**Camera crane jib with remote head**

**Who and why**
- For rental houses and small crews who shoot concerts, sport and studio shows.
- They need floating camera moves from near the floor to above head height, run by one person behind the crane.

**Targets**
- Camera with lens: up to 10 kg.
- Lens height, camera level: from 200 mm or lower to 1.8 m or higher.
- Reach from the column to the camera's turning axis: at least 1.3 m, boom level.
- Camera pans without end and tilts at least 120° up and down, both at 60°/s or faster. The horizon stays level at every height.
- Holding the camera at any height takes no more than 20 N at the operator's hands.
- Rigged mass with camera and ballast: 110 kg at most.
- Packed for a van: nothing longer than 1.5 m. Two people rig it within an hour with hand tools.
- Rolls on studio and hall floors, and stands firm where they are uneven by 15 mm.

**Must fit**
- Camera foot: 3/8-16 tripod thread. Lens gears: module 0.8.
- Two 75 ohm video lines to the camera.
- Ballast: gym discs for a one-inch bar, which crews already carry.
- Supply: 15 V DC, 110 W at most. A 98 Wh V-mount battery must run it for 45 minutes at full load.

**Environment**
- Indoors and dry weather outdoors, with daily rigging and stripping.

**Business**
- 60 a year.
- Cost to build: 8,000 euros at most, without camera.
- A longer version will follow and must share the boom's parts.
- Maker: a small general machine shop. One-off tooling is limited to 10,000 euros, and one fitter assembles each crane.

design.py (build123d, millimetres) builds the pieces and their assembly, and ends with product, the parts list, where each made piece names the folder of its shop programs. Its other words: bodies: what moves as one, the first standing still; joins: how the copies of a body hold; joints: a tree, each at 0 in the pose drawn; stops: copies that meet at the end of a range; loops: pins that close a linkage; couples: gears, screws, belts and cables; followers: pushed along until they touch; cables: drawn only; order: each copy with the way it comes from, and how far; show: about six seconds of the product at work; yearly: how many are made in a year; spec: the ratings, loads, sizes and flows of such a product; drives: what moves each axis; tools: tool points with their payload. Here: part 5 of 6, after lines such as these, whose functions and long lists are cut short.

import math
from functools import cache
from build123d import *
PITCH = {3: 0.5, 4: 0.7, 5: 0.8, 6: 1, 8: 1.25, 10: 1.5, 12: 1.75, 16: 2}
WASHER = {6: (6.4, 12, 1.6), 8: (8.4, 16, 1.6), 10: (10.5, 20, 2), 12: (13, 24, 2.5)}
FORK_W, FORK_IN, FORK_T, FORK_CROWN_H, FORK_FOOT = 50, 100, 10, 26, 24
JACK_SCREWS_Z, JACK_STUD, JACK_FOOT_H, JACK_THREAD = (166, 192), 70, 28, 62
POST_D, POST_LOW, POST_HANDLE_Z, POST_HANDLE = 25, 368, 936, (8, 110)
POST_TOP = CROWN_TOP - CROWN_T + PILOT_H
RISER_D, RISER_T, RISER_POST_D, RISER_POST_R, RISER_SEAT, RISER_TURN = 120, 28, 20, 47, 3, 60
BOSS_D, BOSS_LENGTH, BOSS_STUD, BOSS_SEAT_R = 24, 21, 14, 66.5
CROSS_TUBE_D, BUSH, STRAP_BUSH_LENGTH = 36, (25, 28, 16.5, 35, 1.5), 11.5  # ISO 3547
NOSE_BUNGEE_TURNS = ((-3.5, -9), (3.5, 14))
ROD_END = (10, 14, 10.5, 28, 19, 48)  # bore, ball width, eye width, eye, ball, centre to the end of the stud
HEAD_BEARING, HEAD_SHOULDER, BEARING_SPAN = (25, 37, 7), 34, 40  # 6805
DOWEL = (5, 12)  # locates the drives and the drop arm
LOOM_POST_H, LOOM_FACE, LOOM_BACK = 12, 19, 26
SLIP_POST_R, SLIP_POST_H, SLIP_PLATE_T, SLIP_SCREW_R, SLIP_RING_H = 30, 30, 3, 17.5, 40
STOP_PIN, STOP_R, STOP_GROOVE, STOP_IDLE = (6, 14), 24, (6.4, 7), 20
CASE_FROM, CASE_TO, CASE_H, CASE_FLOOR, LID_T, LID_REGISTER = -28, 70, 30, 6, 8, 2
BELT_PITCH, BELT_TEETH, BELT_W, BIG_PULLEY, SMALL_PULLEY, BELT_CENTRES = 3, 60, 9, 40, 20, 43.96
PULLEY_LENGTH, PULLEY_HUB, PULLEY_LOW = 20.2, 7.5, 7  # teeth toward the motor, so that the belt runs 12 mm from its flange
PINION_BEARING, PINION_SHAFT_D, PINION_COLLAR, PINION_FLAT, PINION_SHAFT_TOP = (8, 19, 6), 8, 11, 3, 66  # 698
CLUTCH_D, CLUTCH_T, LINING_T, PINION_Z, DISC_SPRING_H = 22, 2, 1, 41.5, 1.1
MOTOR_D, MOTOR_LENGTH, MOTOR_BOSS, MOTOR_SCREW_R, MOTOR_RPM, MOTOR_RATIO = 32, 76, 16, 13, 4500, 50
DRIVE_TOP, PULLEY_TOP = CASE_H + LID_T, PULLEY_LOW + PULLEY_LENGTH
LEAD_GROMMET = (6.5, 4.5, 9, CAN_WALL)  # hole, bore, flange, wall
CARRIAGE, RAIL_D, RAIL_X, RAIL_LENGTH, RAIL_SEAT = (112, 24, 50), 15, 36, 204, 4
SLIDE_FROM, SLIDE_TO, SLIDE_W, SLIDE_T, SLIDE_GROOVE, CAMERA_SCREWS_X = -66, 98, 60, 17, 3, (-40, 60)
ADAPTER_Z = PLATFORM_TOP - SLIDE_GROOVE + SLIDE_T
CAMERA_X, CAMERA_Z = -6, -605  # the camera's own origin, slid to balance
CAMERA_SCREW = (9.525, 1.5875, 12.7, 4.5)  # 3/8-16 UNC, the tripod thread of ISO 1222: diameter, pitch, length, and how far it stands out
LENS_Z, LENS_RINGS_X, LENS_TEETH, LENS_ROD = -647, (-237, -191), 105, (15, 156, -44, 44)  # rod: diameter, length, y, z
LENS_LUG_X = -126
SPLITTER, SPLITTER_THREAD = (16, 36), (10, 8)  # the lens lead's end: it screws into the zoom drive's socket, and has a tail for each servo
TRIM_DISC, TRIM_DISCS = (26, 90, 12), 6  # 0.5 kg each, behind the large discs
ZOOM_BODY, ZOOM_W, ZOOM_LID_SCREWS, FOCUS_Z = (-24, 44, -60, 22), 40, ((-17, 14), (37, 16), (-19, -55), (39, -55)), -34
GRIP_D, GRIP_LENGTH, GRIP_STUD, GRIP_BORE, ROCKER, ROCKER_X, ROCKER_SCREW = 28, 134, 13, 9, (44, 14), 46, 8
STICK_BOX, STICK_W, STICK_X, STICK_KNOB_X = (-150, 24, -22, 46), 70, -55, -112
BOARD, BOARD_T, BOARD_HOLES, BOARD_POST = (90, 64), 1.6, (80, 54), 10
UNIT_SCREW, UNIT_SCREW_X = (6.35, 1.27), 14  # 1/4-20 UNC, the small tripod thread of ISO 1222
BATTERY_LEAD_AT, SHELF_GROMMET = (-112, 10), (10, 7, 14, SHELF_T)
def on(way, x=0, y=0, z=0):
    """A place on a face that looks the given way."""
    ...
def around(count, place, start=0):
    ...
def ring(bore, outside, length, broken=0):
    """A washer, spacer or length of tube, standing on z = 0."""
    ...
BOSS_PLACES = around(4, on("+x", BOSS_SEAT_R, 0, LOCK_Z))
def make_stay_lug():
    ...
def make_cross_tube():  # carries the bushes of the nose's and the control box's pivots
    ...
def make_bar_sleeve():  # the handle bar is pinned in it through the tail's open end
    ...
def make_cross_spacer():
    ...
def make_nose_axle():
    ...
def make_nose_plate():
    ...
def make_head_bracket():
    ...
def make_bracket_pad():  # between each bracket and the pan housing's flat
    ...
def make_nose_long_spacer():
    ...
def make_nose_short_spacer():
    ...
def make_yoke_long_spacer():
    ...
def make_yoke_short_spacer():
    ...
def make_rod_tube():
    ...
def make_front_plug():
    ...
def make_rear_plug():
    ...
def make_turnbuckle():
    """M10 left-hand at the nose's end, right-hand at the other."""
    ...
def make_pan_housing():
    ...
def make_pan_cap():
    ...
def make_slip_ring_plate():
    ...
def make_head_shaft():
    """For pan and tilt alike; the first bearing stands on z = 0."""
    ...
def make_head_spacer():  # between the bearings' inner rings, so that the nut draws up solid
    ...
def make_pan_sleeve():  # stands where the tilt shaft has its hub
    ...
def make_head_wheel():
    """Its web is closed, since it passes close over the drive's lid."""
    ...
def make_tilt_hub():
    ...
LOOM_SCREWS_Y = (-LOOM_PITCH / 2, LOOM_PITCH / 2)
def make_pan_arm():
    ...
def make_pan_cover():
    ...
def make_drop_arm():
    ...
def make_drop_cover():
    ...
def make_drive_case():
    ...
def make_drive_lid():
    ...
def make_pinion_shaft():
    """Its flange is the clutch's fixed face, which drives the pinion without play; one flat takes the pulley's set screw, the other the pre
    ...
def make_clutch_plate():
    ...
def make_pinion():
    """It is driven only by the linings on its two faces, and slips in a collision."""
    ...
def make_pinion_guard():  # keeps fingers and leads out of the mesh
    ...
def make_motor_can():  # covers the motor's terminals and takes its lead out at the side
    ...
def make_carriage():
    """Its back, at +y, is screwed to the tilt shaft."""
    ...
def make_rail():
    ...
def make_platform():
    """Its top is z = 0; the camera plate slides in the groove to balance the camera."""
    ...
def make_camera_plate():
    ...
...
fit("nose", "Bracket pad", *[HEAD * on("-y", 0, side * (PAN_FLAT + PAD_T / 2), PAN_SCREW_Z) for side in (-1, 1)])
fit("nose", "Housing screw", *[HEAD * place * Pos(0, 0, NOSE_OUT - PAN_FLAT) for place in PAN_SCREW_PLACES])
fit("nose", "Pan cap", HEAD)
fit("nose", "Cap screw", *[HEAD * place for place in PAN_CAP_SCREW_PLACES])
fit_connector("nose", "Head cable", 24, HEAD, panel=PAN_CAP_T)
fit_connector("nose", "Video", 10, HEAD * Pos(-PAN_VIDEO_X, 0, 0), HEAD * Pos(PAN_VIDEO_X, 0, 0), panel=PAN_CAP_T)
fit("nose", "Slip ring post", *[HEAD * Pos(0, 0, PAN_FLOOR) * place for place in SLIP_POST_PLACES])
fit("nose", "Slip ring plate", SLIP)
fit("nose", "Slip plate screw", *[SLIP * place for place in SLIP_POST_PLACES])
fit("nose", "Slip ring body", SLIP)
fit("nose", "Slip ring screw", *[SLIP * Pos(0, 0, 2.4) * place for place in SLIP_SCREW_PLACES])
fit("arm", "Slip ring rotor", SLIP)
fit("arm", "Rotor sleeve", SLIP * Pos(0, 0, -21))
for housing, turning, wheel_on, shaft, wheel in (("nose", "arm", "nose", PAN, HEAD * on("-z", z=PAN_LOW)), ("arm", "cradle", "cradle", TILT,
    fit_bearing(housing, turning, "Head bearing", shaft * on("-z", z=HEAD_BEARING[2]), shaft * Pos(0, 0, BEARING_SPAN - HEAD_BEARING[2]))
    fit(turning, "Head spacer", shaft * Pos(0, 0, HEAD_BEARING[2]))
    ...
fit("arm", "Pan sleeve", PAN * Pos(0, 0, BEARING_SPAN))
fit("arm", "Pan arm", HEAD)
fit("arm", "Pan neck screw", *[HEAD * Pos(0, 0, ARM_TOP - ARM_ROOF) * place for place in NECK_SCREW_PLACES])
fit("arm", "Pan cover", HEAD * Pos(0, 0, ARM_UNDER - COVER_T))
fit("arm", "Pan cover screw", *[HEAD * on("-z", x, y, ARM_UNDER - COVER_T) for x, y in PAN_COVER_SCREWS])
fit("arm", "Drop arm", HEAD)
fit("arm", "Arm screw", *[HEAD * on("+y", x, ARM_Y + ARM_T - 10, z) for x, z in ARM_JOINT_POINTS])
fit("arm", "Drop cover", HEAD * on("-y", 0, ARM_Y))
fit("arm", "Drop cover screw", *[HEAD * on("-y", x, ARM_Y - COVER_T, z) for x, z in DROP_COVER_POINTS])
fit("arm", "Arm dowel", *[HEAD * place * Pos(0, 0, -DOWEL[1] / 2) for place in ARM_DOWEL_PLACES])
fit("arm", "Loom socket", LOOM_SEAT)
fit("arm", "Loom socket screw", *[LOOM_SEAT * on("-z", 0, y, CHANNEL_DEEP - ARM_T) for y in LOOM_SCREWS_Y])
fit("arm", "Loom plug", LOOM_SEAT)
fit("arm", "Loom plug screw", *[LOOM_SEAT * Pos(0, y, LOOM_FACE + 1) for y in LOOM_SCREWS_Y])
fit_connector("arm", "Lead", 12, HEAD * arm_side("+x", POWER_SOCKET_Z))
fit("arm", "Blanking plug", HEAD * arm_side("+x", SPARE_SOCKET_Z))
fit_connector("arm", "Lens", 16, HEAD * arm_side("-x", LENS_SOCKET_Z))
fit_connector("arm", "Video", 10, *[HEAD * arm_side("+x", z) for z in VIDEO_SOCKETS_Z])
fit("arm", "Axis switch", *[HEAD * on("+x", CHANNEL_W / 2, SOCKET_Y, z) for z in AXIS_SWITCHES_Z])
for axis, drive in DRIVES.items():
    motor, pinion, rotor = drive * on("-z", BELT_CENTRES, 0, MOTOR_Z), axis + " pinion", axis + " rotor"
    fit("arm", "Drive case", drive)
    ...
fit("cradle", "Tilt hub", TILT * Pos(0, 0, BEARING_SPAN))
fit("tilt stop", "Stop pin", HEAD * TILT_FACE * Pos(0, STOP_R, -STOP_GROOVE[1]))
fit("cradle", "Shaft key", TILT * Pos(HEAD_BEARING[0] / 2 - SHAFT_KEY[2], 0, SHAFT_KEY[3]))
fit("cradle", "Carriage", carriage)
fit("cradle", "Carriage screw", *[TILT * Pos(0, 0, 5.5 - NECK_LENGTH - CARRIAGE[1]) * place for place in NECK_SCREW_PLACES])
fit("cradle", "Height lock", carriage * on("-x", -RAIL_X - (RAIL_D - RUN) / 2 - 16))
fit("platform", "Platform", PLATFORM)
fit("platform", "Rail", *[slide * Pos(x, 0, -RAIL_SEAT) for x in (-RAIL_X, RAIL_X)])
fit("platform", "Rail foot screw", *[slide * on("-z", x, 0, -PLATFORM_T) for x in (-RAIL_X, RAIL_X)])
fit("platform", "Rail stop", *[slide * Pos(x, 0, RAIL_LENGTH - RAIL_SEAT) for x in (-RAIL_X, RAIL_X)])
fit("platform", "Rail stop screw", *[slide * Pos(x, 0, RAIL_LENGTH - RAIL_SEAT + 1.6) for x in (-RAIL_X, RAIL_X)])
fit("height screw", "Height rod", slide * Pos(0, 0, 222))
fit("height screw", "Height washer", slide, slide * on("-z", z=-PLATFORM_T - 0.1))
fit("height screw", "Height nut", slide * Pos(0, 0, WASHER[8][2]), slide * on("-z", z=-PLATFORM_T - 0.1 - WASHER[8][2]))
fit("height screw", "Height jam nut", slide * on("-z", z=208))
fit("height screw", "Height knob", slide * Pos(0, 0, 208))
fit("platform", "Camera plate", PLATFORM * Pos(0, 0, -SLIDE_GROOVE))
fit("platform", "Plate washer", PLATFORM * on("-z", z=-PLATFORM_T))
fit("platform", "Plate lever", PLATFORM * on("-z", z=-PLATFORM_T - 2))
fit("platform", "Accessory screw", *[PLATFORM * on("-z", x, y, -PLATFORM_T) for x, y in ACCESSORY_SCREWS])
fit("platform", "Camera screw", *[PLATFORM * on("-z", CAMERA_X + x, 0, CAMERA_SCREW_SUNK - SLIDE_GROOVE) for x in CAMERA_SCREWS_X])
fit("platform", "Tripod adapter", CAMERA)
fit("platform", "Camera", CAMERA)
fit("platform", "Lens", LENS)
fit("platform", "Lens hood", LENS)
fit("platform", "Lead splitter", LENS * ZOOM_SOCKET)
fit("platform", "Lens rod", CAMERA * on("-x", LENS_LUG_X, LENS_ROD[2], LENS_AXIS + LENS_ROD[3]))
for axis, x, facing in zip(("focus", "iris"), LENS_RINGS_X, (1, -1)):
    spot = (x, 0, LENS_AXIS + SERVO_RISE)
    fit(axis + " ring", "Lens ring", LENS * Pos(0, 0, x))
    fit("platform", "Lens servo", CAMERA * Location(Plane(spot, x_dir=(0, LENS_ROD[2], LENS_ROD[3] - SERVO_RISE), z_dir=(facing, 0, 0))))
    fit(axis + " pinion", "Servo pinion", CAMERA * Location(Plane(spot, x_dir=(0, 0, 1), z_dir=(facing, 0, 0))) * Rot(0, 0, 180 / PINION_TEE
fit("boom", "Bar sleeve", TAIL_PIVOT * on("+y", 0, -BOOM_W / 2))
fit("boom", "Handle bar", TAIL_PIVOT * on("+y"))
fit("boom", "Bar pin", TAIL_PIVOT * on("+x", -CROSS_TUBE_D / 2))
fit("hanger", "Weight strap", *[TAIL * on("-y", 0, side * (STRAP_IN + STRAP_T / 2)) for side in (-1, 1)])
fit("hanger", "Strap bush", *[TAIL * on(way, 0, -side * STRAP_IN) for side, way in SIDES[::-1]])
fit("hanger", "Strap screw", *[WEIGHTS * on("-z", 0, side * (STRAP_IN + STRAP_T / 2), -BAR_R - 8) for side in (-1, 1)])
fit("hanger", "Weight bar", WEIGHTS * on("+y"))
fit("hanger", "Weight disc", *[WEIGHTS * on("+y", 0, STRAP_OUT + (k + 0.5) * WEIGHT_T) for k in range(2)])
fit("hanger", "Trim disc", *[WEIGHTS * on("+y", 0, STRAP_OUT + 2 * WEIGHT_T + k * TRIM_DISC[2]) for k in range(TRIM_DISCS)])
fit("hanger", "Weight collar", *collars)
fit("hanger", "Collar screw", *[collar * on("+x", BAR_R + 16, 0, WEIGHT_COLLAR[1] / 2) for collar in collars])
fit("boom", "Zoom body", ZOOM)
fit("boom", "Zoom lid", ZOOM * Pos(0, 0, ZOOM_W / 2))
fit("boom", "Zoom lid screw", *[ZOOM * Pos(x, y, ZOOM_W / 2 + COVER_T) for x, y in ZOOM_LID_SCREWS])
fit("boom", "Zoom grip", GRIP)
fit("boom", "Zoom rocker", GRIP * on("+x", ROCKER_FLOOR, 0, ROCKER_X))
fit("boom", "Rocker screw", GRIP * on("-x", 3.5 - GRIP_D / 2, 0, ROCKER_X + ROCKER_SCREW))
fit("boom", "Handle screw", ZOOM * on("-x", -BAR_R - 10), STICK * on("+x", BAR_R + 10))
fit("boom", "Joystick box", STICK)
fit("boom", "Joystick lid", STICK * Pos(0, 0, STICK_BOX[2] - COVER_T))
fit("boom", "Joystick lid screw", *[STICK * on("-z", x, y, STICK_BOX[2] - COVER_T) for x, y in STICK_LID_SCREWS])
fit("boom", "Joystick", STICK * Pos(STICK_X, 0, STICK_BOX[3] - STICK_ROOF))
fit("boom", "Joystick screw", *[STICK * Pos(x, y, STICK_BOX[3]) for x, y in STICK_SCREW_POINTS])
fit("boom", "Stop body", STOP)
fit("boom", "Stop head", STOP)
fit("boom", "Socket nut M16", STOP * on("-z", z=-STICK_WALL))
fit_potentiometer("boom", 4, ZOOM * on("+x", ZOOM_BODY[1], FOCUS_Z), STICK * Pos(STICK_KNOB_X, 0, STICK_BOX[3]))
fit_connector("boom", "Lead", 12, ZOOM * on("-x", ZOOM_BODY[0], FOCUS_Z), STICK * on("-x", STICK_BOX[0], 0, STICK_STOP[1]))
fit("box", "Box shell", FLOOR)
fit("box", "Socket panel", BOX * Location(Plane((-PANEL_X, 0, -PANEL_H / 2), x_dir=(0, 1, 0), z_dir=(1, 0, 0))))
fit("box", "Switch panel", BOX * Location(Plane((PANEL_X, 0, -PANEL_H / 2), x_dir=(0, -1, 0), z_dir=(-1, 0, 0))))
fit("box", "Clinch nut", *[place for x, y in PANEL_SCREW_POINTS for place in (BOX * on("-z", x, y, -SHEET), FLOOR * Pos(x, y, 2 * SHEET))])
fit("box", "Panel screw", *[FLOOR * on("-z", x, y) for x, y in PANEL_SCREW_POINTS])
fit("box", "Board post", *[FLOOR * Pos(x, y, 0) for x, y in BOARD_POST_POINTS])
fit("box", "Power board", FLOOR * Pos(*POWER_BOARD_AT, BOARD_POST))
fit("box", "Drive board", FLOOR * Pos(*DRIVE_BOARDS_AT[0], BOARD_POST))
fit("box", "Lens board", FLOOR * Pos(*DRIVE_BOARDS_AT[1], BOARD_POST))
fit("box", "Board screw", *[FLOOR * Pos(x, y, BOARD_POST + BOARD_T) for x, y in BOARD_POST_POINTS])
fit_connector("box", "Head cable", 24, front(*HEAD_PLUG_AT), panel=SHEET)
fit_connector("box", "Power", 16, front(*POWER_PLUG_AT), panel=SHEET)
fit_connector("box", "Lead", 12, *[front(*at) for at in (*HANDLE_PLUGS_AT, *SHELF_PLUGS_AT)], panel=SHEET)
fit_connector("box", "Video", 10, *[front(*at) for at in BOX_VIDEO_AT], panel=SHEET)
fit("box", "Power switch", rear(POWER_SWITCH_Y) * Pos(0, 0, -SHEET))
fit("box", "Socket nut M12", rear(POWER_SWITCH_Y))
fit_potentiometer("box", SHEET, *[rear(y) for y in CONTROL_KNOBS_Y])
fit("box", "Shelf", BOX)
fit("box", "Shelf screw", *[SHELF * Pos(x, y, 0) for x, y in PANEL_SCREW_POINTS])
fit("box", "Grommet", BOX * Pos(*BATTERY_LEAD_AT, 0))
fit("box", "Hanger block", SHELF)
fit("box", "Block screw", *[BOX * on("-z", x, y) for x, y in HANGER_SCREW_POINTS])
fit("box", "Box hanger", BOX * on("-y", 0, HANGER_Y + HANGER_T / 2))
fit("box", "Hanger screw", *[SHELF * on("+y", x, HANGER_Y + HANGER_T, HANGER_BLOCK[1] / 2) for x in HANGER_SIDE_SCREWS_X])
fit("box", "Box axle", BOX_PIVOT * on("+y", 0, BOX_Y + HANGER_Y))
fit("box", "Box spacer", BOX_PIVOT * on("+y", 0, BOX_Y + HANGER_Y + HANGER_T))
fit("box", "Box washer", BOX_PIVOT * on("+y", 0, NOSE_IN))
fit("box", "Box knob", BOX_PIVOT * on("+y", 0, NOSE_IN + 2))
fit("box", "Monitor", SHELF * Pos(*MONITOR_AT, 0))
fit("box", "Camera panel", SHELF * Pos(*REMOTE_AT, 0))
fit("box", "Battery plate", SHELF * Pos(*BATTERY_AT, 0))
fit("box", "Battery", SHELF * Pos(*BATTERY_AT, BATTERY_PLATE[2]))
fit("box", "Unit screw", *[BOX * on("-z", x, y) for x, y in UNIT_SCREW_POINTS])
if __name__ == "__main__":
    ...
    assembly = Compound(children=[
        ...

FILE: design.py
        AT["Stay lug"][0] * make_stay_lug(),  # Stay lug-1
        *[at * cap_screw(5, 20) for at in AT["Stay lug screw"]],  # Stay lug screw
        AT["Cross spacer"][0] * make_cross_spacer(),  # Cross spacer-1
        *[at * ring(8.4, 28, 2) for at in AT["Stay button"]],  # Stay button
        *[at * button_screw(8, 20) for at in AT["Stay button screw"]],  # Stay button screw
        *[at * make_cross_tube() for at in AT["Cross tube"]],  # Cross tube
        *[at * bush(BUSH[2]) for at in AT["Bush"]],  # Bush
        AT["Nose bungee"][0] * bungee(True, NOSE_BUNGEE_TURNS),  # Nose bungee-1
        *[at * bungee(True) for at in AT["Bungee"]],  # Bungee
        AT["Side bungee"][0] * bungee(False),  # Side bungee-1
        AT["Nose axle"][0] * make_nose_axle(),  # Nose axle-1
        *[at * make_nose_plate() for at in AT["Nose plate"]],  # Nose plate
        *[at * flat_screw(8, 25) for at in AT["Nose screw"]],  # Nose screw
        *[at * make_head_bracket() for at in AT["Head bracket"]],  # Head bracket
        *[at * star_knob(40, 8, 16) for at in AT["Head knob"]],  # Head knob
        AT["Nose long spacer"][0] * make_nose_long_spacer(),  # Nose long spacer-1
        AT["Nose short spacer"][0] * make_nose_short_spacer(),  # Nose short spacer-1
        AT["Nose rod bolt"][0] * cap_screw(10, 130),  # Nose rod bolt-1
        *[at * nyloc_nut(10) for at in AT["Rod bolt nut"]],  # Rod bolt nut
        AT["Yoke long spacer"][0] * make_yoke_long_spacer(),  # Yoke long spacer-1
        AT["Yoke short spacer"][0] * make_yoke_short_spacer(),  # Yoke short spacer-1
        AT["Yoke rod bolt"][0] * cap_screw(10, 160),  # Yoke rod bolt-1
        AT["Front eye"][0] * make_rod_eye(),  # Front eye-1
        AT["Front ball"][0] * make_rod_ball(),  # Front ball-1
        AT["Rear eye"][0] * make_rod_eye(),  # Rear eye-1
        AT["Rear ball"][0] * make_rod_ball(),  # Rear ball-1
        AT["Rod tube"][0] * make_rod_tube(),  # Rod tube-1
        AT["Front plug"][0] * make_front_plug(),  # Front plug-1
        AT["Rear plug"][0] * make_rear_plug(),  # Rear plug-1
        *[at * spring_pin(4, 20) for at in AT["Rod pin"]],  # Rod pin
        AT["Turnbuckle"][0] * make_turnbuckle(),  # Turnbuckle-1
        AT["Rod stud"][0] * threaded_rod(10, 75),  # Rod stud-1
        AT["Left jam nut"][0] * thin_nut(10, 16, 5),  # Left jam nut-1
        *[at * thin_nut(10, 16, 5) for at in AT["Jam nut"]],  # Jam nut
        AT["Pan housing"][0] * make_pan_housing(),  # Pan housing-1
        *[at * make_bracket_pad() for at in AT["Bracket pad"]],  # Bracket pad
        *[at * button_screw(6, 30) for at in AT["Housing screw"]],  # Housing screw
        AT["Pan cap"][0] * make_pan_cap(),  # Pan cap-1
        *[at * flat_screw(4, 12) for at in AT["Cap screw"]],  # Cap screw
        *[at * socket(24) for at in AT["Head cable socket"]],  # Head cable socket
        *[at * plug(24) for at in AT["Head cable plug"]],  # Head cable plug
        *[at * thin_nut(24, 30, 3) for at in AT["Socket nut M24"]],  # Socket nut M24
        *[at * socket(10) for at in AT["Video socket"]],  # Video socket
        *[at * plug(10) for at in AT["Video plug"]],  # Video plug
        *[at * thin_nut(10, 13, 3) for at in AT["Socket nut M10"]],  # Socket nut M10
        *[at * make_slip_ring_post() for at in AT["Slip ring post"]],  # Slip ring post
        AT["Slip ring plate"][0] * make_slip_ring_plate(),  # Slip ring plate-1
        *[at * cap_screw(4, 10) for at in AT["Slip plate screw"]],  # Slip plate screw
        AT["Slip ring body"][0] * make_slip_ring_body(),  # Slip ring body-1
        *[at * cap_screw(3, 6) for at in AT["Slip ring screw"]],  # Slip ring screw
        AT["Slip ring rotor"][0] * make_slip_ring_rotor(),  # Slip ring rotor-1
        AT["Rotor sleeve"][0] * make_rotor_sleeve(),  # Rotor sleeve-1
        *[at * outer_ring(*HEAD_BEARING) for at in AT["Head bearing outer"]],  # Head bearing outer
        *[at * inner_ring(*HEAD_BEARING) for at in AT["Head bearing inner"]],  # Head bearing inner
        *[at * make_head_spacer() for at in AT["Head spacer"]],  # Head spacer
        *[at * make_head_shaft() for at in AT["Head shaft"]],  # Head shaft
        *[at * make_shaft_nut() for at in AT["Shaft nut"]],  # Shaft nut
        *[at * make_head_wheel() for at in AT["Head wheel"]],  # Head wheel
        *[at * button_screw(4, 16) for at in AT["Wheel screw"]],  # Wheel screw
        AT["Pan sleeve"][0] * make_pan_sleeve(),  # Pan sleeve-1
        AT["Pan arm"][0] * make_pan_arm(),  # Pan arm-1
        *[at * cap_screw(5, 20) for at in AT["Pan neck screw"]],  # Pan neck screw
        AT["Pan cover"][0] * make_pan_cover(),  # Pan cover-1
        *[at * button_screw(3, 8) for at in AT["Pan cover screw"]],  # Pan cover screw
        AT["Drop arm"][0] * make_drop_arm(),  # Drop arm-1
        *[at * cap_screw(6, 40) for at in AT["Arm screw"]],  # Arm screw
        *[at * pin(*DOWEL) for at in AT["Arm dowel"]],  # Arm dowel
        AT["Drop cover"][0] * make_drop_cover(),  # Drop cover-1
        *[at * button_screw(3, 8) for at in AT["Drop cover screw"]],  # Drop cover screw
        *[at * grommet(*LEAD_GROMMET) for at in AT["Lead grommet"]],  # Lead grommet
        AT["Loom socket"][0] * make_loom_socket(),  # Loom socket-1
        *[at * button_screw(3, 10) for at in AT["Loom socket screw"]],  # Loom socket screw
        AT["Loom plug"][0] * make_loom_plug(),  # Loom plug-1
        *[at * cap_screw(3, 6) for at in AT["Loom plug screw"]],  # Loom plug screw
        *[at * socket(12) for at in AT["Lead socket"]],  # Lead socket
        *[at * plug(12) for at in AT["Lead plug"]],  # Lead plug
        AT["Blanking plug"][0] * make_blanking_plug(),  # Blanking plug-1
        AT["Lens socket"][0] * socket(16),  # Lens socket-1
        AT["Lens plug"][0] * plug(16),  # Lens plug-1
        *[at * socket(12) for at in AT["Motor socket"]],  # Motor socket
        *[at * plug(12) for at in AT["Motor plug"]],  # Motor plug
        *[at * toggle_switch(6, 12, (12, 8, 10), 9) for at in AT["Axis switch"]],  # Axis switch
        *[at * make_drive_case() for at in AT["Drive case"]],  # Drive case
        *[at * pin(*DOWEL) for at in AT["Case dowel"]],  # Case dowel
        *[at * make_drive_lid() for at in AT["Drive lid"]],  # Drive lid
        *[at * cap_screw(4, 12) for at in AT["Lid screw"]],  # Lid screw
        *[at * cap_screw(4, 45) for at in AT["Case screw"]],  # Case screw
        *[at * make_pinion_guard() for at in AT["Pinion guard"]],  # Pinion guard
        *[at * cap_screw(4, 10) for at in AT["Guard screw"]],  # Guard screw
        *[at * make_motor() for at in AT["Motor"]],  # Motor
        *[at * button_screw(3, 8) for at in AT["Motor screw"]],  # Motor screw
        *[at * make_motor_can() for at in AT["Motor can"]],  # Motor can
        *[at * cap_screw(4, 10) for at in AT["Can screw"]],  # Can screw
        *[at * make_belt() for at in AT["Belt"]],  # Belt
        *[at * make_motor_shaft() for at in AT["Motor shaft"]],  # Motor shaft
        *[at * pulley(SMALL_PULLEY, 6, 14, 3, SMALL_PULLEY_TURN, 1.2) for at in AT["Small pulley"]],  # Small pulley
        *[at * set_screw(3, 4) for at in AT["Small pulley screw"]],  # Small pulley screw
        *[at * outer_ring(*PINION_BEARING) for at in AT["Pinion bearing outer"]],  # Pinion bearing outer
        *[at * inner_ring(*PINION_BEARING) for at in AT["Pinion bearing inner"]],  # Pinion bearing inner
        *[at * make_pinion_shaft() for at in AT["Pinion shaft"]],  # Pinion shaft
        *[at * pulley(BIG_PULLEY, PINION_SHAFT_D, 28, 4, BIG_PULLEY_TURN) for at in AT["Big pulley"]],  # Big pulley
        *[at * set_screw(4, 8) for at in AT["Big pulley screw"]],  # Big pulley screw
        *[at * ring(8.1, 11, PULLEY_LOW - CASE_FLOOR) for at in AT["Pulley shim"]],  # Pulley shim
        *[at * ring(8.1, 11, CASE_H - PULLEY_TOP) for at in AT["Pulley spacer"]],  # Pulley spacer
        *[at * make_clutch_plate() for at in AT["Clutch plate"]],  # Clutch plate
        *[at * ring(8.2, CLUTCH_D, LINING_T) for at in AT["Clutch lining"]],  # Clutch lining
        *[at * make_pinion() for at in AT["Pinion"]],  # Pinion
        *[at * make_disc_spring() for at in AT["Disc spring"]],  # Disc spring
        *[at * ring(*WASHER[8]) for at in AT["Clutch washer"]],  # Clutch washer
        *[at * nyloc_nut(8) for at in AT["Clutch nut"]],  # Clutch nut
        AT["Tilt hub"][0] * make_tilt_hub(),  # Tilt hub-1
        AT["Stop pin"][0] * pin(*STOP_PIN),  # Stop pin-1
        AT["Shaft key"][0] * make_shaft_key(),  # Shaft key-1
        AT["Carriage"][0] * make_carriage(),  # Carriage-1
        *[at * cap_screw(5, 30) for at in AT["Carriage screw"]],  # Carriage screw
        AT["Height lock"][0] * thumb_screw(6, 16),  # Height lock-1
        AT["Platform"][0] * make_platform(),  # Platform-1
        *[at * make_rail() for at in AT["Rail"]],  # Rail
        *[at * cap_screw(6, 25) for at in AT["Rail foot screw"]],  # Rail foot screw
        *[at * ring(6.4, 18, 1.6) for at in AT["Rail stop"]],  # Rail stop
        *[at * button_screw(6, 12) for at in AT["Rail stop screw"]],  # Rail stop screw
        AT["Height rod"][0] * threaded_rod(8, 250),  # Height rod-1
        *[at * ring(*WASHER[8]) for at in AT["Height washer"]],  # Height washer
        *[at * nyloc_nut(8) for at in AT["Height nut"]],  # Height nut
        AT["Height jam nut"][0] * thin_nut(8, 13, 4),  # Height jam nut-1
        AT["Height knob"][0] * star_knob(40, 8, 0),  # Height knob-1
        AT["Camera plate"][0] * make_camera_plate(),  # Camera plate-1
        AT["Plate washer"][0] * ring(8.4, 24, 2),  # Plate washer-1
        AT["Plate lever"][0] * make_plate_lever(),  # Plate lever-1
        *[at * cap_screw(5, 8) for at in AT["Accessory screw"]],  # Accessory screw
        *[at * inch_screw(CAMERA_SCREW[0], CAMERA_SCREW[2], 4.9, 4.76) for at in AT["Camera screw"]],  # Camera screw
        AT["Tripod adapter"][0] * make_tripod_adapter(),  # Tripod adapter-1
        AT["Camera"][0] * make_camera(),  # Camera-1
        AT["Lens"][0] * make_lens(),  # Lens-1
        AT["Lens hood"][0] * make_lens_hood(),  # Lens hood-1
        AT["Lens rod"][0] * make_lens_rod(),  # Lens rod-1
        *[at * make_lens_ring() for at in AT["Lens ring"]],  # Lens ring
        *[at * make_lens_servo() for at in AT["Lens servo"]],  # Lens servo
        *[at * make_servo_pinion() for at in AT["Servo pinion"]],  # Servo pinion
        AT["Lead splitter"][0] * make_lead_splitter(),  # Lead splitter-1
        AT["Bar sleeve"][0] * make_bar_sleeve(),  # Bar sleeve-1
        AT["Handle bar"][0] * make_handle_bar(),  # Handle bar-1
        AT["Bar pin"][0] * spring_pin(6, CROSS_TUBE_D),  # Bar pin-1
        *[at * make_weight_strap() for at in AT["Weight strap"]],  # Weight strap
        *[at * bush(STRAP_BUSH_LENGTH) for at in AT["Strap bush"]],  # Strap bush
        *[at * set_screw(6, 8) for at in AT["Strap screw"]],  # Strap screw
        AT["Weight bar"][0] * make_weight_bar(),  # Weight bar-1
        *[at * make_weight_disc() for at in AT["Weight disc"]],  # Weight disc
        *[at * ring(*TRIM_DISC, 1.5) for at in AT["Trim disc"]],  # Trim disc
        *[at * make_weight_collar() for at in AT["Weight collar"]],  # Weight collar
        *[at * thumb_screw(6, 16) for at in AT["Collar screw"]],  # Collar screw
        AT["Zoom body"][0] * make_zoom_body(),  # Zoom body-1
        AT["Zoom lid"][0] * make_zoom_lid(),  # Zoom lid-1
        *[at * button_screw(3, 8) for at in AT["Zoom lid screw"]],  # Zoom lid screw
        AT["Zoom grip"][0] * make_zoom_grip(),  # Zoom grip-1
        AT["Zoom rocker"][0] * make_zoom_rocker(),  # Zoom rocker-1
        AT["Rocker screw"][0] * cap_screw(3, 20),  # Rocker screw-1
        *[at * set_screw(8, 10) for at in AT["Handle screw"]],  # Handle screw
        AT["Joystick box"][0] * make_joystick_box(),  # Joystick box-1
        AT["Joystick lid"][0] * make_joystick_lid(),  # Joystick lid-1
        *[at * button_screw(3, 8) for at in AT["Joystick lid screw"]],  # Joystick lid screw
        AT["Joystick"][0] * make_joystick(),  # Joystick-1
        *[at * button_screw(3, 10) for at in AT["Joystick screw"]],  # Joystick screw
        AT["Stop body"][0] * make_stop_body(),  # Stop body-1
        AT["Stop head"][0] * make_stop_head(),  # Stop head-1
        *[at * thin_nut(16, 19, 3) for at in AT["Socket nut M16"]],  # Socket nut M16
        *[at * make_potentiometer() for at in AT["Potentiometer"]],  # Potentiometer
        *[at * thin_nut(7, 10, 2) for at in AT["Potentiometer nut"]],  # Potentiometer nut
        *[at * make_control_knob() for at in AT["Control knob"]],  # Control knob
        AT["Box shell"][0] * make_box_shell(),  # Box shell-1
        AT["Socket panel"][0] * make_socket_panel(),  # Socket panel-1

        AT["Switch panel"][0] * make_switch_panel(),  # Switch panel-1
        *[at * make_clinch_nut() for at in AT["Clinch nut"]],  # Clinch nut
        *[at * button_screw(4, 8) for at in AT["Panel screw"]],  # Panel screw
        *[at * ring(3, 4.2, BOARD_POST) for at in AT["Board post"]],  # Board post
        AT["Power board"][0] * make_power_board(),  # Power board-1
        AT["Drive board"][0] * make_drive_board(),  # Drive board-1
        AT["Lens board"][0] * make_lens_board(),  # Lens board-1
        *[at * cap_screw(3, 6) for at in AT["Board screw"]],  # Board screw
        AT["Power socket"][0] * socket(16),  # Power socket-1
        AT["Power plug"][0] * plug(16),  # Power plug-1
        *[at * thin_nut(12, 15, 3) for at in AT["Socket nut M12"]],  # Socket nut M12
        AT["Power switch"][0] * toggle_switch(12, 9, (29, 17, 20), 12),  # Power switch-1
        AT["Shelf"][0] * make_shelf(),  # Shelf-1
        *[at * flat_screw(4, 12) for at in AT["Shelf screw"]],  # Shelf screw
        AT["Grommet"][0] * grommet(*SHELF_GROMMET),  # Grommet-1
        AT["Hanger block"][0] * make_hanger_block(),  # Hanger block-1
        *[at * button_screw(6, 16) for at in AT["Block screw"]],  # Block screw
        AT["Box hanger"][0] * make_box_hanger(),  # Box hanger-1
        *[at * button_screw(6, 25) for at in AT["Hanger screw"]],  # Hanger screw
        AT["Box axle"][0] * make_box_axle(),  # Box axle-1
        AT["Box spacer"][0] * make_box_spacer(),  # Box spacer-1
        AT["Box washer"][0] * ring(8.4, 32, 2),  # Box washer-1
        AT["Box knob"][0] * star_knob(40, 8, 16),  # Box knob-1
        AT["Monitor"][0] * make_monitor(),  # Monitor-1
        AT["Camera panel"][0] * make_camera_panel(),  # Camera panel-1
        AT["Battery plate"][0] * make_battery_plate(),  # Battery plate-1
        AT["Battery"][0] * make_battery(),  # Battery-1
        *[at * inch_screw(UNIT_SCREW[0], 12.7, UNIT_SCREW[0], 4.76) for at in AT["Unit screw"]],  # Unit screw
    ])


# ================================================================ the product
def point(place, *xyz):
    return [round(v, 4) for v in (place * Pos(*xyz) if xyz else place).position]


def heading(place, way=(0, 0, 1)):
    return [round(v, 6) for v in (place * Pos(*way)).position - place.position]


def thread(d, mouth, length, male=False, pitch=None):
    """From a place, that far along its -z."""
    return {"male": male, "d": d, "pitch": pitch or PITCH[d], "from": point(mouth), "to": point(mouth, 0, 0, -length)}


def made(folder, kind, threads=None):
    return {"folder": folder, "material": kind[0], "finish": kind[1]} | ({"threads": threads} if threads else {})


def standard(name, finish="blackened steel"):
    return {"bought": name, "finish": finish}


def unit(name, material, finish, grams, *threads, **more):
    return {"bought": name, "material": material, "finish": finish, "grams": grams} | ({"threads": list(threads)} if threads else {}) | more


BLACK = "black anodised"
BLACK_6061, BRIGHT_6061 = ("aluminium 6061-T6", BLACK), ("aluminium 6061-T6", "aluminium")
BLACK_7075, BRIGHT_7075 = ("aluminium 7075-T6", BLACK), ("aluminium 7075-T6", "aluminium")
BLACK_SHEET, BRIGHT_SHEET = ("aluminium 5052-H32", BLACK), ("aluminium 5052-H32", "aluminium")
STAINLESS, STAINLESS_SHEET = ("stainless steel 303", "stainless steel"), ("stainless steel 304", "stainless steel")
SHAFT_STEEL, BLACK_STEEL, ZINC_S235 = ("steel C45", "steel"), ("steel C45", "blackened steel"), ("mild steel S235", "zinc steel")
BRASS, IRON, LAMINATE, NYLON = ("brass C360", "brass"), ("cast iron", "#2b2927 paint"), ("FR4", "green plastic"), ("PA12", "black plastic")
ACETAL = ("acetal (POM)", "black plastic")
WHEEL = "pneumatic wheel 10 x 3.50-5 on a steel rim with ball bearings, bore 16, 150 kg"
SWING_BEARING = "tapered roller bearing 32008 X, 40 x 68 x 19"
FRONT_EYE, REAR_EYE = "male rod end M10 left-hand, 14 kN", "male rod end M10 right-hand, 14 kN"
SLIP_RING = "capsule slip ring, 22 mm, 24 ways of 2 A and 2 coaxial"
GEAR_MOTOR = f"coreless DC motor 12 V 20 W, {MOTOR_RPM} rpm, with planetary gearhead {MOTOR_RATIO}:1, 1.6 N m, on ball bearings for 200 N at 10 mm from the flange"
CAMCORDER = "shoulder camcorder with zoom lens and tripod adapter, 15 V 30 W"
LENS_SERVO = "lens servo 12 V 4 W, 0.3 N m, with geared feedback potentiometer over 400 degrees of its module 0.8 pinion, and clamp for a 15 mm rod"
STOP_BUTTON = "latching stop button, 16 mm, 1 NC, 5 A"
FOOT_THREADS = [thread(UNIT_SCREW[0], on("-z", side * UNIT_SCREW_X), 9, pitch=UNIT_SCREW[1]) for side in (-1, 1)]

PIECES = {
    "Dolly hub": made("dolly_hub", BLACK_6061),
    "Hub plate": made("hub_plate", BLACK_6061),
    "Dolly beam": made("dolly_beam", BLACK_6061),
    "Hub bolt": standard("ISO7380 M8x60", "stainless steel"),
    "Hub nut": standard("ISO7040 M8"),
    "Hub plate screw": standard("ISO7380 M6x25"),
    "Nut plate": made("nut_plate", ZINC_S235),
    "Nut plate screw": standard("ISO10642 M3x12"),
    "Fork stem": made("fork_stem", STAINLESS),
    "Thrust washer": unit("bronze thrust washer 20 x 36 x 2", "phosphor bronze", "bronze", 12),
    "Stem washer": standard("ISO7089 M12", "stainless steel"),
    "Dome nut": standard("DIN1587 M12", "stainless steel"),
    "Fork crown": made("fork_crown", BLACK_6061),
    "Steering lock": unit("thumb screw M6 x 30 with brass tip", "steel", "blackened steel", 30, thread(6, Location(), 30, True)),
    "Fork leg": made("fork_leg", BLACK_6061),
    "Fork screw": standard("ISO7380 M8x25"),
    "Wheel spacer": made("wheel_spacer", BRIGHT_6061),
    "Wheel bearings": unit(WHEEL, "bearing steel", "steel", 125),
    "Axle screw": unit("shoulder screw ISO 7379, 16 x 120, M12", "alloy steel 42CrMo4", "zinc steel", 235, thread(12, Pos(0, 0, -FORK_IN - 2 * FORK_T), 18, True)),
    "Jack block": made("jack_block", BLACK_6061),
    "Jack screw": standard("ISO4762 M6x50", "stainless steel"),
    "Rim": unit(WHEEL, "mild steel S235", "grey paint", 800),
    "Tyre": unit(WHEEL, "rubber", "black rubber", 1050),
    "Jack foot": unit("steel levelling foot M12 x 70, base 56, 500 kg", "steel", "zinc steel", 210, thread(12, Pos(0, 0, JACK_FOOT_H + JACK_STUD), JACK_STUD, True)),
    "Leg shoe": made("leg_shoe", BLACK_6061),
    "Shoe dowel": standard("ISO2338 6x12"),
    "Shoe knob": unit("star knob DIN 6336, 40 mm, stud M8 x 25", "steel", "black plastic", 32, thread(8, Location(), 25, True)),
    "Leg head": made("leg_head", BLACK_6061),
    "Leg tube": made("leg_tube", BLACK_6061),
    "Leg pin": unit("spring pin ISO 8752, 6 x 44", "spring steel", "blackened steel", 6),
    "Leg foot": made("leg_foot", BLACK_6061),
    "Lower leg": made("lower_leg", BLACK_6061),
    "Foot pin": unit("spring pin ISO 8752, 6 x 34", "spring steel", "blackened steel", 5),
    "Leg guide": made("leg_guide", ACETAL),
    "Guide pin": unit("spring pin ISO 8752, 6 x 38", "spring steel", "blackened steel", 5.4),
    "Leg collar": made("leg_collar", BLACK_6061),
    "Collar pin": unit("spring pin ISO 8752, 6 x 10", "spring steel", "blackened steel", 1.4),
    "Clamping lever": unit("adjustable clamping lever, 63 mm, stud M8 x 28", "steel", "black paint", 84, thread(8, Location(), 28, True)),
    "Leg bolt": standard("ISO7380 M8x55"),
    "Leg nut": standard("ISO7040 M8"),
    "Brace": made("brace", BLACK_6061),
    "Brace bolt": standard("ISO4762 M6x30", "stainless steel"),
    "Brace nut": standard("ISO7040 M6"),
    "Brace hub": made("brace_hub", BLACK_6061),
    "Brace screw": standard("ISO4762 M6x20", "stainless steel"),
    "Crown": made("crown", BLACK_6061),
    "Crown dowel": standard("ISO2338 6x16"),
    "Centre post": made("centre_post", BLACK_6061, [thread(8, on("-z"), 28), thread(12, Pos(0, 0, POST_TOP - POST_LOW), 28)]),
    "Post stud": standard("ROD M12x60"),
    "Post handle": unit("grooved pin 8 x 110, ISO 8742", "steel", "blackened steel", 43),
    "Tie rod": standard("ROD M8x120"),
    "Tie knob": unit("star knob DIN 6336, 40 mm, bush M8", "steel", "black plastic", 22, thread(8, on("-z"), 16)),
    "Mains adapter": unit("desktop mains adapter, 100 to 240 V in, 15 V 8 A 120 W out, class II", "PC V0", "black plastic", 420),
    "Mains plug": unit("moulded two-pole mains plug with its cord, 250 V 2.5 A", "PVC", "black plastic", 30),
    "Riser base": made("riser_base", BLACK_6061),
    "Riser post": made("riser_post", BLACK_6061, [thread(10, Pos(0, 0, 18), 15, True)]),
    "Riser screw": standard("ISO4762 M8x30"),
    "Swing housing": made("swing_housing", BLACK_6061, [thread(10, place, 21) for place in around(3, on("-z", RISER_POST_R))]),
    "Swing bearing outer": unit(SWING_BEARING, "bearing steel", "steel", 95),
    "Swing bearing inner": unit(SWING_BEARING, "bearing steel", "steel", 175),
    "Spindle": made("spindle", SHAFT_STEEL),
    "Preload shim": unit("laminated shim 8.4 x 36, peeled in steps of 0.05 to about 0.5", "stainless steel 304", "stainless steel", 4),
    "Thrust cap": made("thrust_cap", BLACK_6061),
    "Spindle knob": unit("star knob DIN 6336, 40 mm, stud M8 x 25", "steel", "black plastic", 32, thread(8, Location(), 25, True)),
    "Lock ring": made("lock_ring", BLACK_6061, [thread(16, place, 16, pitch=1.5) for place in BOSS_PLACES]),
    "Lock boss": made("lock_boss", BLACK_STEEL, [thread(16, Pos(0, 0, -3), BOSS_STUD - 3, True, 1.5), thread(10, Pos(0, 0, BOSS_LENGTH), BOSS_LENGTH)]),
    "Lock pad": made("lock_pad", BRASS),
    "Swing lock": unit("tommy screw DIN 6304, M10 x 45, with thrust point", "steel", "blackened steel", 75, thread(10, Location(), 33, True)),
    "Yoke base": made("yoke_base", BLACK_6061),
    "Spindle screw": standard("ISO4762 M10x25"),
    "Yoke screw": standard("ISO4762 M6x30"),
    "Yoke cheek": made("yoke_cheek", BLACK_6061),
    "Cheek clamp": made("cheek_clamp", BLACK_6061),
    "Cheek screw": standard("ISO7380 M8x40"),
    "Spirit level": unit("screw-on spirit level 66 x 22", "aluminium", "dark grey paint", 25),
    "Level screw": standard("ISO7380 M4x20"),
    "Lift axle": made("lift_axle", BLACK_STEEL),
    "Axle set screw": standard("ISO4026 M6x12"),
    "Axle washer": unit("washer 20.5 x 32 x 3", "steel", "blackened steel", 11),
    "Axle clip": unit("R-clip 4 mm for a 20 mm pin", "spring steel", "zinc steel", 19, flexible=True),
    "Lift sleeve": made("lift_sleeve", BRIGHT_6061),
    "Lift shim": unit("support ring DIN 988, 20 x 26 x 2", "steel", "steel", 3),
    "Lock bolt": unit("cup square bolt DIN 603, M10 x 40, class 8.8", "steel", "zinc steel", 39, thread(10, Pos(0, 0, -7), LOCK_BOLT_LENGTH - 7, True)),
    "Lock lining": unit("friction washer 10.5 x 30 x 1", "phenolic laminate", "brown plastic", 1),
    "Lock washer": standard("ISO7089 M10"),
    "Lift lock": unit("star knob 63 mm, bush M10", "steel", "black plastic", 68, thread(10, on("-z"), 20)),
    "Centre section": made("centre_section", BLACK_6061),
    "Nose section": made("nose_section", BLACK_6061),
    "Tail section": made("tail_section", BLACK_6061),
    "Lift hub": made("lift_hub", BLACK_6061),
    "Hub circlip": unit("external circlip DIN 471, 50 x 2", "spring steel", "blackened steel", 10, flexible=True),
    "Lift bearing outer": standard("BEARING 6004", "stainless steel"),
    "Lift bearing inner": standard("BEARING 6004", "stainless steel"),
    "Quadrant": made("quadrant", BLACK_6061),
    "Quadrant spacer": unit("aluminium spacer 6.4 x 14 x 4.5", "aluminium", "aluminium", 1.5),
    "Quadrant screw": standard("ISO7380 M6x30"),
    "Quadrant nut": unit("blind rivet nut M6, flat head, sheet 0.5-3, steel", "steel", "zinc steel", 4.3, thread(6, Pos(0, 0, -7.5), 6.5)),
    "Spigot": made("spigot", BRIGHT_6061),
    "Latch guide": made("latch_guide", BLACK_6061),
    "Latch nut": made("latch_nut", BLACK_6061),
    "Latch screw": standard("ISO4762 M5x12"),
    "Draw screw": unit("tommy screw DIN 6306, M8 x 88, with sliding bar", "steel", "blackened steel", 72, thread(8, Location(), 86, True)),
    "Joint knob": unit("star knob DIN 6336, 40 mm, stud M8 x 16", "steel", "black plastic", 28, thread(8, Location(), 16, True)),
    "Stay bracket": made("stay_bracket", BLACK_6061),
    "Bracket screw": standard("ISO4762 M5x16"),
    "Anchor screw": standard("ISO4762 M5x12"),
    "Stay lug": made("stay_lug", BLACK_6061),
    "Stay lug screw": standard("ISO4762 M5x20"),
    "Cross spacer": made("cross_spacer", BLACK_6061),
    "Stay button": unit("large washer 8.4 x 28 x 2", "stainless steel 304", "stainless steel", 9),
    "Stay button screw": standard("ISO7380 M8x20", "stainless steel"),
    "Cross tube": made("cross_tube", BLACK_6061),
    "Bush": unit("flanged plain bearing 25 x 28 x 16.5, steel-backed with PTFE lining", "steel", "steel", 20),
    "Nose bungee": unit("long ball bungee, 6 mm cord", "rubber", "black rubber", 30, flexible=True),
    "Bungee": unit("ball bungee, 6 mm cord", "rubber", "black rubber", 18, flexible=True),
    "Side bungee": unit("ball bungee, 6 mm cord", "rubber", "black rubber", 18, flexible=True),
    "Nose axle": made("nose_axle", STAINLESS),
    "Nose plate": made("nose_plate", BLACK_6061),
    "Nose screw": standard("ISO10642 M8x25"),
    "Head bracket": made("head_bracket", BLACK_6061),
    "Head knob": unit("star knob DIN 6336, 40 mm, stud M8 x 16", "steel", "black plastic", 28, thread(8, Location(), 16, True)),
    "Nose long spacer": made("nose_long_spacer", BRIGHT_6061),
    "Nose short spacer": made("nose_short_spacer", BRIGHT_6061),
    "Nose rod bolt": standard("ISO4762 M10x130"),
    "Rod bolt nut": standard("ISO7040 M10"),
    "Yoke long spacer": made("yoke_long_spacer", BRIGHT_6061),
    "Yoke short spacer": made("yoke_short_spacer", BRIGHT_6061),
    "Yoke rod bolt": standard("ISO4762 M10x160"),
    "Front eye": unit(FRONT_EYE, "steel", "zinc steel", 52, thread(10, on("+x", ROD_END[5]), 29, True)),
    "Front ball": unit(FRONT_EYE, "bearing steel", "steel", 17),
    "Rear eye": unit(REAR_EYE, "steel", "zinc steel", 52, thread(10, on("+x", ROD_END[5]), 29, True)),
    "Rear ball": unit(REAR_EYE, "bearing steel", "steel", 17),
    "Rod tube": made("rod_tube", BLACK_6061),
    "Front plug": made("front_plug", BRIGHT_6061),
    "Rear plug": made("rear_plug", BRIGHT_6061),
    "Rod pin": unit("spring pin ISO 8752, 4 x 20", "spring steel", "blackened steel", 1.3),
    "Turnbuckle": made("turnbuckle", STAINLESS),
    "Rod stud": standard("ROD M10x75", "stainless steel"),
    "Left jam nut": unit("thin nut M10 left-hand, DIN 439", "stainless steel", "stainless steel", 6, thread(10, on("-z"), 5, pitch=1.5)),
    "Jam nut": standard("ISO4035 M10", "stainless steel"),
    "Pan housing": made("pan_housing", BLACK_6061),
    "Bracket pad": made("bracket_pad", BLACK_6061),
    "Housing screw": standard("ISO7380 M6x30"),
    "Pan cap": made("pan_cap", BLACK_6061),
    "Cap screw": standard("ISO10642 M4x12"),
    "Head cable socket": unit("round connector, 24 poles of 5 A and 2 coaxial, panel socket", "brass", "blackened steel", 35, thread(24, Location(), SOCKET_BACK, True, 1), thread(24, Pos(0, 0, 11), 8.5, True, 1)),
    "Head cable plug": unit("round connector, 24 poles of 5 A and 2 coaxial, cable plug with cord grip", "brass", "black plastic", 60, thread(24, on("-z", z=4), 7, pitch=1)),
    "Socket nut M24": unit("thin panel nut M24 x 1", "brass", "nickel", 6.4, thread(24, on("-z"), 3, pitch=1)),
    "Video socket": unit("75 ohm coaxial connector, panel socket", "brass", "nickel", 9, thread(10, Location(), SOCKET_BACK, True, 1), thread(10, Pos(0, 0, 11), 8.5, True, 1)),
    "Video plug": unit("75 ohm coaxial connector, cable plug with cord grip", "brass", "nickel", 11, thread(10, on("-z", z=4), 7, pitch=1)),
    "Socket nut M10": unit("thin panel nut M10 x 1", "brass", "nickel", 1.1, thread(10, on("-z"), 3, pitch=1)),
    "Slip ring post": unit("hexagon spacer M4 x 30, male and female", "brass", "nickel", 9, thread(4, Location(), 8, True), thread(4, Pos(0, 0, SLIP_POST_H), 9)),
    "Slip ring plate": made("slip_ring_plate", BRIGHT_6061),
    "Slip plate screw": standard("ISO4762 M4x10"),
    "Slip ring body": unit(SLIP_RING, "PC", "black plastic", 30),
    "Slip ring screw": standard("ISO4762 M3x6"),
    "Slip ring rotor": unit(SLIP_RING, "PC", "black plastic", 10),
    "Rotor sleeve": unit("rubber sleeve 7.5 x 13.5 x 10", "rubber", "black rubber", 1.2),
    "Head bearing outer": standard("BEARING 6805", "stainless steel"),
    "Head bearing inner": standard("BEARING 6805", "stainless steel"),
    "Head spacer": made("head_spacer", BRIGHT_6061),
    "Head shaft": made("head_shaft", BLACK_7075),
    "Shaft nut": unit("shaft nut KM5, M25 x 1.5", "steel", "steel", 25, thread(25, on("-z"), 7, pitch=1.5)),
    "Head wheel": made("head_wheel", BRIGHT_7075),
    "Wheel screw": standard("ISO7380 M4x16", "stainless steel"),
    "Pan sleeve": made("pan_sleeve", BRIGHT_6061),
    "Pan arm": made("pan_arm", BLACK_6061),
    "Pan neck screw": standard("ISO4762 M5x20"),
    "Pan cover": made("pan_cover", BRIGHT_SHEET),
    "Pan cover screw": standard("ISO7380 M3x8", "stainless steel"),
    "Drop arm": made("drop_arm", BLACK_6061),
    "Arm screw": standard("ISO4762 M6x40"),
    "Arm dowel": standard("ISO2338 5x12"),
    "Drop cover": made("drop_cover", BLACK_SHEET),
    "Drop cover screw": standard("ISO7380 M3x8"),
    "Lead grommet": unit("rubber grommet, 4.5 mm bore, for a 6.5 mm hole in 2 mm", "rubber", "black rubber", 0.2),
    "Loom socket": unit("D-sub connector 27W2, 25 poles of 5 A and 2 coaxial of 75 ohm, socket on two M3 spacers", "steel", "nickel", 24,
                        *[thread(3, place, 7) for y in LOOM_SCREWS_Y for place in (on("-z", 0, y), on("+z", 0, y, LOOM_FACE))]),
    "Loom socket screw": standard("ISO7380 M3x10"),
    "Loom plug": unit("D-sub connector 27W2, 25 poles of 5 A and 2 coaxial of 75 ohm, plug with crimp contacts", "steel", "nickel", 18),
    "Loom plug screw": standard("ISO4762 M3x6"),
    "Lead socket": unit("round connector, 12 poles, 2 A, panel socket", "brass", "nickel", 7, thread(12, Location(), SOCKET_BACK, True, 1), thread(12, Pos(0, 0, 11), 8.5, True, 1)),
    "Lead plug": unit("round connector, 12 poles, 2 A, cable plug with cord grip", "brass", "black plastic", 12, thread(12, on("-z", z=4), 7, pitch=1)),
    "Blanking plug": unit("slotted blanking plug M12 x 1", "PA66", "black plastic", 2, thread(12, Location(), 7, True, 1)),
    "Lens socket": unit("round connector, 12 poles, 3 A, panel socket", "brass", "nickel", 12, thread(16, Location(), SOCKET_BACK, True, 1), thread(16, Pos(0, 0, 11), 8.5, True, 1)),
    "Lens plug": unit("round connector, 12 poles, 3 A, cable plug with cord grip for 8 to 10 mm", "brass", "nickel", 30, thread(16, on("-z", z=4), 7, pitch=1)),
    "Motor socket": unit("round connector, 2 poles, 4 A, panel socket", "brass", "nickel", 7, thread(12, Location(), SOCKET_BACK, True, 1), thread(12, Pos(0, 0, 11), 8.5, True, 1)),
    "Motor plug": unit("round connector, 2 poles, 4 A, cable plug with cord grip", "brass", "black plastic", 12, thread(12, on("-z", z=4), 7, pitch=1)),
    "Axis switch": unit("miniature toggle switch, on-off, 5 A 28 V", "brass", "nickel", 5, thread(6, Pos(0, 0, 12), 12, True, 0.75)),
    "Drive case": made("drive_case", BLACK_6061),
    "Case dowel": standard("ISO2338 5x12"),
    "Drive lid": made("drive_lid", BLACK_6061),
    "Lid screw": standard("ISO4762 M4x12"),
    "Case screw": standard("ISO4762 M4x45"),
    "Pinion guard": made("pinion_guard", NYLON),
    "Guard screw": standard("ISO4762 M4x10"),
    "Motor": unit(GEAR_MOTOR, "steel", "dark grey paint", 290, *[thread(3, place, 7) for place in around(4, on("+z", MOTOR_SCREW_R))]),
    "Motor screw": standard("ISO7380 M3x8"),
    "Motor can": made("motor_can", NYLON),
    "Can screw": standard("ISO4762 M4x10"),
    "Belt": unit("timing belt HTD 180-3M-9, 60 teeth", "rubber", "black rubber", 4, flexible=True),
    "Motor shaft": unit(GEAR_MOTOR, "steel C45", "steel", 7),
    "Small pulley": unit("HTD 3M timing pulley, 20 teeth, 6 mm bore, with flanges", "aluminium 6061", "aluminium", 11, thread(3, on("+x", 7, 0, PULLEY_HUB / 2), 4)),
    "Small pulley screw": standard("ISO4026 M3x4"),
    "Pinion bearing outer": standard("BEARING 698", "stainless steel"),
    "Pinion bearing inner": standard("BEARING 698", "stainless steel"),
    "Pinion shaft": made("pinion_shaft", STAINLESS),
    "Big pulley": unit("HTD 3M timing pulley, 40 teeth, 8 mm bore, without flanges", "aluminium 6061", "aluminium", 44, thread(4, on("+x", 14, 0, PULLEY_HUB / 2), 10)),
    "Big pulley screw": standard("ISO4026 M4x8"),
    "Pulley shim": unit("shim ring 8 x 11 x 1", "steel", "steel", 0.3),
    "Pulley spacer": unit("spacer ring 8 x 11 x 2.8", "steel", "steel", 1),
    "Clutch plate": made("clutch_plate", STAINLESS_SHEET),
    "Clutch lining": unit("friction washer 8.2 x 22 x 1", "phenolic laminate", "brown plastic", 0.5),
    "Pinion": made("pinion", BRASS),
    "Disc spring": unit("disc spring 16 x 8.2 x 0.9, 1.25 high free, 1000 N", "spring steel", "blackened steel", 1),
    "Clutch washer": standard("ISO7089 M8"),
    "Clutch nut": standard("ISO7040 M8"),
    "Tilt hub": made("tilt_hub", BLACK_6061),
    "Stop pin": standard("ISO2338 6x14"),
    "Shaft key": unit("parallel key 6 x 6 x 14", "steel C45", "steel", 3.6),
    "Carriage": made("carriage", BLACK_6061, [thread(8, Pos(0, 0, CARRIAGE[2] / 2), 20)]),
    "Carriage screw": standard("ISO4762 M5x30"),
    "Height lock": unit("thumb screw M6 x 16 with brass tip", "steel", "blackened steel", 27, thread(6, Location(), 16, True)),
    "Platform": made("platform", BLACK_6061),
    "Rail": made("rail", BRIGHT_6061),
    "Rail foot screw": standard("ISO4762 M6x25"),
    "Rail stop": unit("large washer 6.4 x 18 x 1.6", "stainless steel 304", "stainless steel", 3),
    "Rail stop screw": standard("ISO7380 M6x12"),
    "Height rod": standard("ROD M8x250", "stainless steel"),
    "Height washer": standard("ISO7089 M8"),
    "Height nut": standard("ISO7040 M8"),
    "Height jam nut": standard("ISO4035 M8"),
    "Height knob": unit("star knob DIN 6336, 40 mm, bush M8", "steel", "black plastic", 22, thread(8, on("-z"), 16)),
    "Camera plate": made("camera_plate", BLACK_6061),
    "Plate washer": unit("large washer 8.4 x 24 x 2", "stainless steel 304", "stainless steel", 6),

    "Plate lever": unit("flat tension lever, 45 mm, stud M8 x 30", "steel", "black paint", 52, thread(8, Location(), 30, True)),
    "Accessory screw": standard("ISO4762 M5x8"),
    "Camera screw": unit("low head socket cap screw 3/8-16 UNC x 1/2", "steel", "blackened steel", 12, thread(CAMERA_SCREW[0], Location(), CAMERA_SCREW[2], True, CAMERA_SCREW[1])),
    "Tripod adapter": unit(CAMCORDER, "aluminium", "black paint", 800, *[thread(CAMERA_SCREW[0], on("-z", x, 0, ADAPTER_Z - CAMERA_Z), CAMERA_SCREW[3] + 1, pitch=CAMERA_SCREW[1]) for x in CAMERA_SCREWS_X]),
    "Camera": unit(CAMCORDER, "aluminium", "#26272b paint", 4600),
    "Lens": unit(CAMCORDER, "aluminium", "black paint", 1300, thread(8, on("-z", LENS_ROD[3], -LENS_ROD[2], LENS_LUG_X), 14), thread(SPLITTER_THREAD[0], ZOOM_SOCKET, SPLITTER_THREAD[1] + 1, pitch=1)),
    "Lens hood": unit("clamp-on lens hood for a 76 mm barrel", "ABS", "black plastic", 110),
    "Lens rod": made("lens_rod", BRIGHT_7075, [thread(8, Pos(0, 0, -2.5), 9.5, True)]),
    "Lens ring": unit(CAMCORDER, "aluminium", "dark grey paint", 25),
    "Lens servo": unit(LENS_SERVO, "aluminium", "black paint", 130),
    "Servo pinion": unit(LENS_SERVO, "acetal (POM)", "grey plastic", 9),
    "Lead splitter": unit("moulded zoom plug of a lens lead with coupling ring M10 x 1, and two tails for focus and iris, 2 A", "PVC", "black plastic", 14,
                          thread(SPLITTER_THREAD[0], Location(), SPLITTER_THREAD[1], True, 1)),
    "Bar sleeve": made("bar_sleeve", BLACK_6061),
    "Handle bar": made("handle_bar", BRIGHT_6061),
    "Bar pin": unit("spring pin ISO 8752, 6 x 36", "spring steel", "blackened steel", 5),
    "Weight strap": made("weight_strap", BLACK_6061),
    "Strap bush": unit("flanged plain bearing 25 x 28 x 11.5, steel-backed with PTFE lining", "steel", "steel", 15),
    "Strap screw": standard("ISO4026 M6x8"),
    "Weight bar": made("weight_bar", BLACK_STEEL),
    "Weight disc": made("weight_disc", IRON),
    "Trim disc": unit("gym disc 0.5 kg for a one-inch bar", "cast iron", IRON[1], 500),
    "Weight collar": made("weight_collar", BLACK_6061),
    "Collar screw": unit("thumb screw M6 x 16 with brass tip", "steel", "blackened steel", 27, thread(6, Location(), 16, True)),
    "Zoom body": made("zoom_body", BLACK_6061, [thread(16, on("+x", ZOOM_BODY[1]), GRIP_STUD + 1, pitch=1.5)]),
    "Zoom lid": made("zoom_lid", BLACK_SHEET),
    "Zoom lid screw": standard("ISO7380 M3x8"),
    "Zoom grip": made("zoom_grip", BLACK_6061, [thread(16, Pos(0, 0, -3), GRIP_STUD - 3, True, 1.5)]),
    "Zoom rocker": unit("zoom rocker, 10 k, spring-centred", "PA6", "black plastic", 12, thread(3, on("-z", -ROCKER_SCREW), 9)),
    "Rocker screw": standard("ISO4762 M3x20"),
    "Handle screw": standard("ISO4026 M8x10"),
    "Joystick box": made("joystick_box", BLACK_6061),
    "Joystick lid": made("joystick_lid", BLACK_SHEET),
    "Joystick lid screw": standard("ISO7380 M3x8"),
    "Joystick": unit("two-axis joystick, 2 x 10 k, spring-centred", "PA6-GF30", "black plastic", 70, *[thread(3, on("+z", x - STICK_X, y), 8) for x, y in STICK_SCREW_POINTS]),
    "Joystick screw": standard("ISO7380 M3x10"),
    "Stop body": unit(STOP_BUTTON, "PA6", "black plastic", 10, thread(16, Location(), 10, True, 1)),
    "Stop head": unit(STOP_BUTTON, "PA6", "red plastic", 6),
    "Socket nut M16": unit("thin panel nut M16 x 1", "brass", "nickel", 2.8, thread(16, on("-z"), 3, pitch=1)),
    "Potentiometer": unit("16 mm potentiometer, 10 k linear, 0.1 W", "steel", "zinc steel", 8, thread(7, Pos(0, 0, 7), 7, True, 0.75)),
    "Potentiometer nut": unit("thin panel nut M7 x 0.75", "brass", "nickel", 0.7, thread(7, on("-z"), 2, pitch=0.75)),
    "Control knob": unit("fluted knob 15 mm for a 6 mm D shaft", "ABS", "black plastic", 2),
    "Box shell": made("box_shell", BLACK_SHEET),
    "Socket panel": made("socket_panel", BLACK_SHEET),
    "Switch panel": made("switch_panel", BLACK_SHEET),
    "Clinch nut": standard("CLINCH M4", "stainless steel"),
    "Panel screw": standard("ISO7380 M4x8"),
    "Board post": standard("STANDOFF M3x10", "stainless steel"),
    "Power board": made("power_board", LAMINATE),
    "Drive board": made("drive_board", LAMINATE),
    "Lens board": made("lens_board", LAMINATE),
    "Board screw": standard("ISO4762 M3x6"),
    "Power socket": unit("round connector, 2 poles, 10 A, panel socket", "brass", "nickel", 12, thread(16, Location(), SOCKET_BACK, True, 1), thread(16, Pos(0, 0, 11), 8.5, True, 1)),
    "Power plug": unit("round connector, 2 poles, 10 A, cable plug with cord grip", "brass", "black plastic", 20, thread(16, on("-z", z=4), 7, pitch=1)),
    "Socket nut M12": unit("thin panel nut M12 x 1", "brass", "nickel", 1.6, thread(12, on("-z"), 3, pitch=1)),
    "Power switch": unit("power toggle switch, on-off, 15 A 28 V", "brass", "nickel", 26, thread(12, Pos(0, 0, 9), 9, True, 1)),
    "Shelf": made("shelf", BLACK_6061),
    "Shelf screw": standard("ISO10642 M4x12"),
    "Grommet": unit("rubber grommet, 7 mm bore, for a 10 mm hole in 5 mm", "rubber", "black rubber", 1),
    "Hanger block": made("hanger_block", BLACK_6061),
    "Block screw": standard("ISO7380 M6x16"),
    "Box hanger": made("box_hanger", BLACK_6061),
    "Hanger screw": standard("ISO7380 M6x25"),
    "Box axle": made("box_axle", BLACK_6061),
    "Box spacer": made("box_spacer", BLACK_6061),
    "Box washer": unit("large washer 8.4 x 32 x 2", "stainless steel 304", "stainless steel", 12),
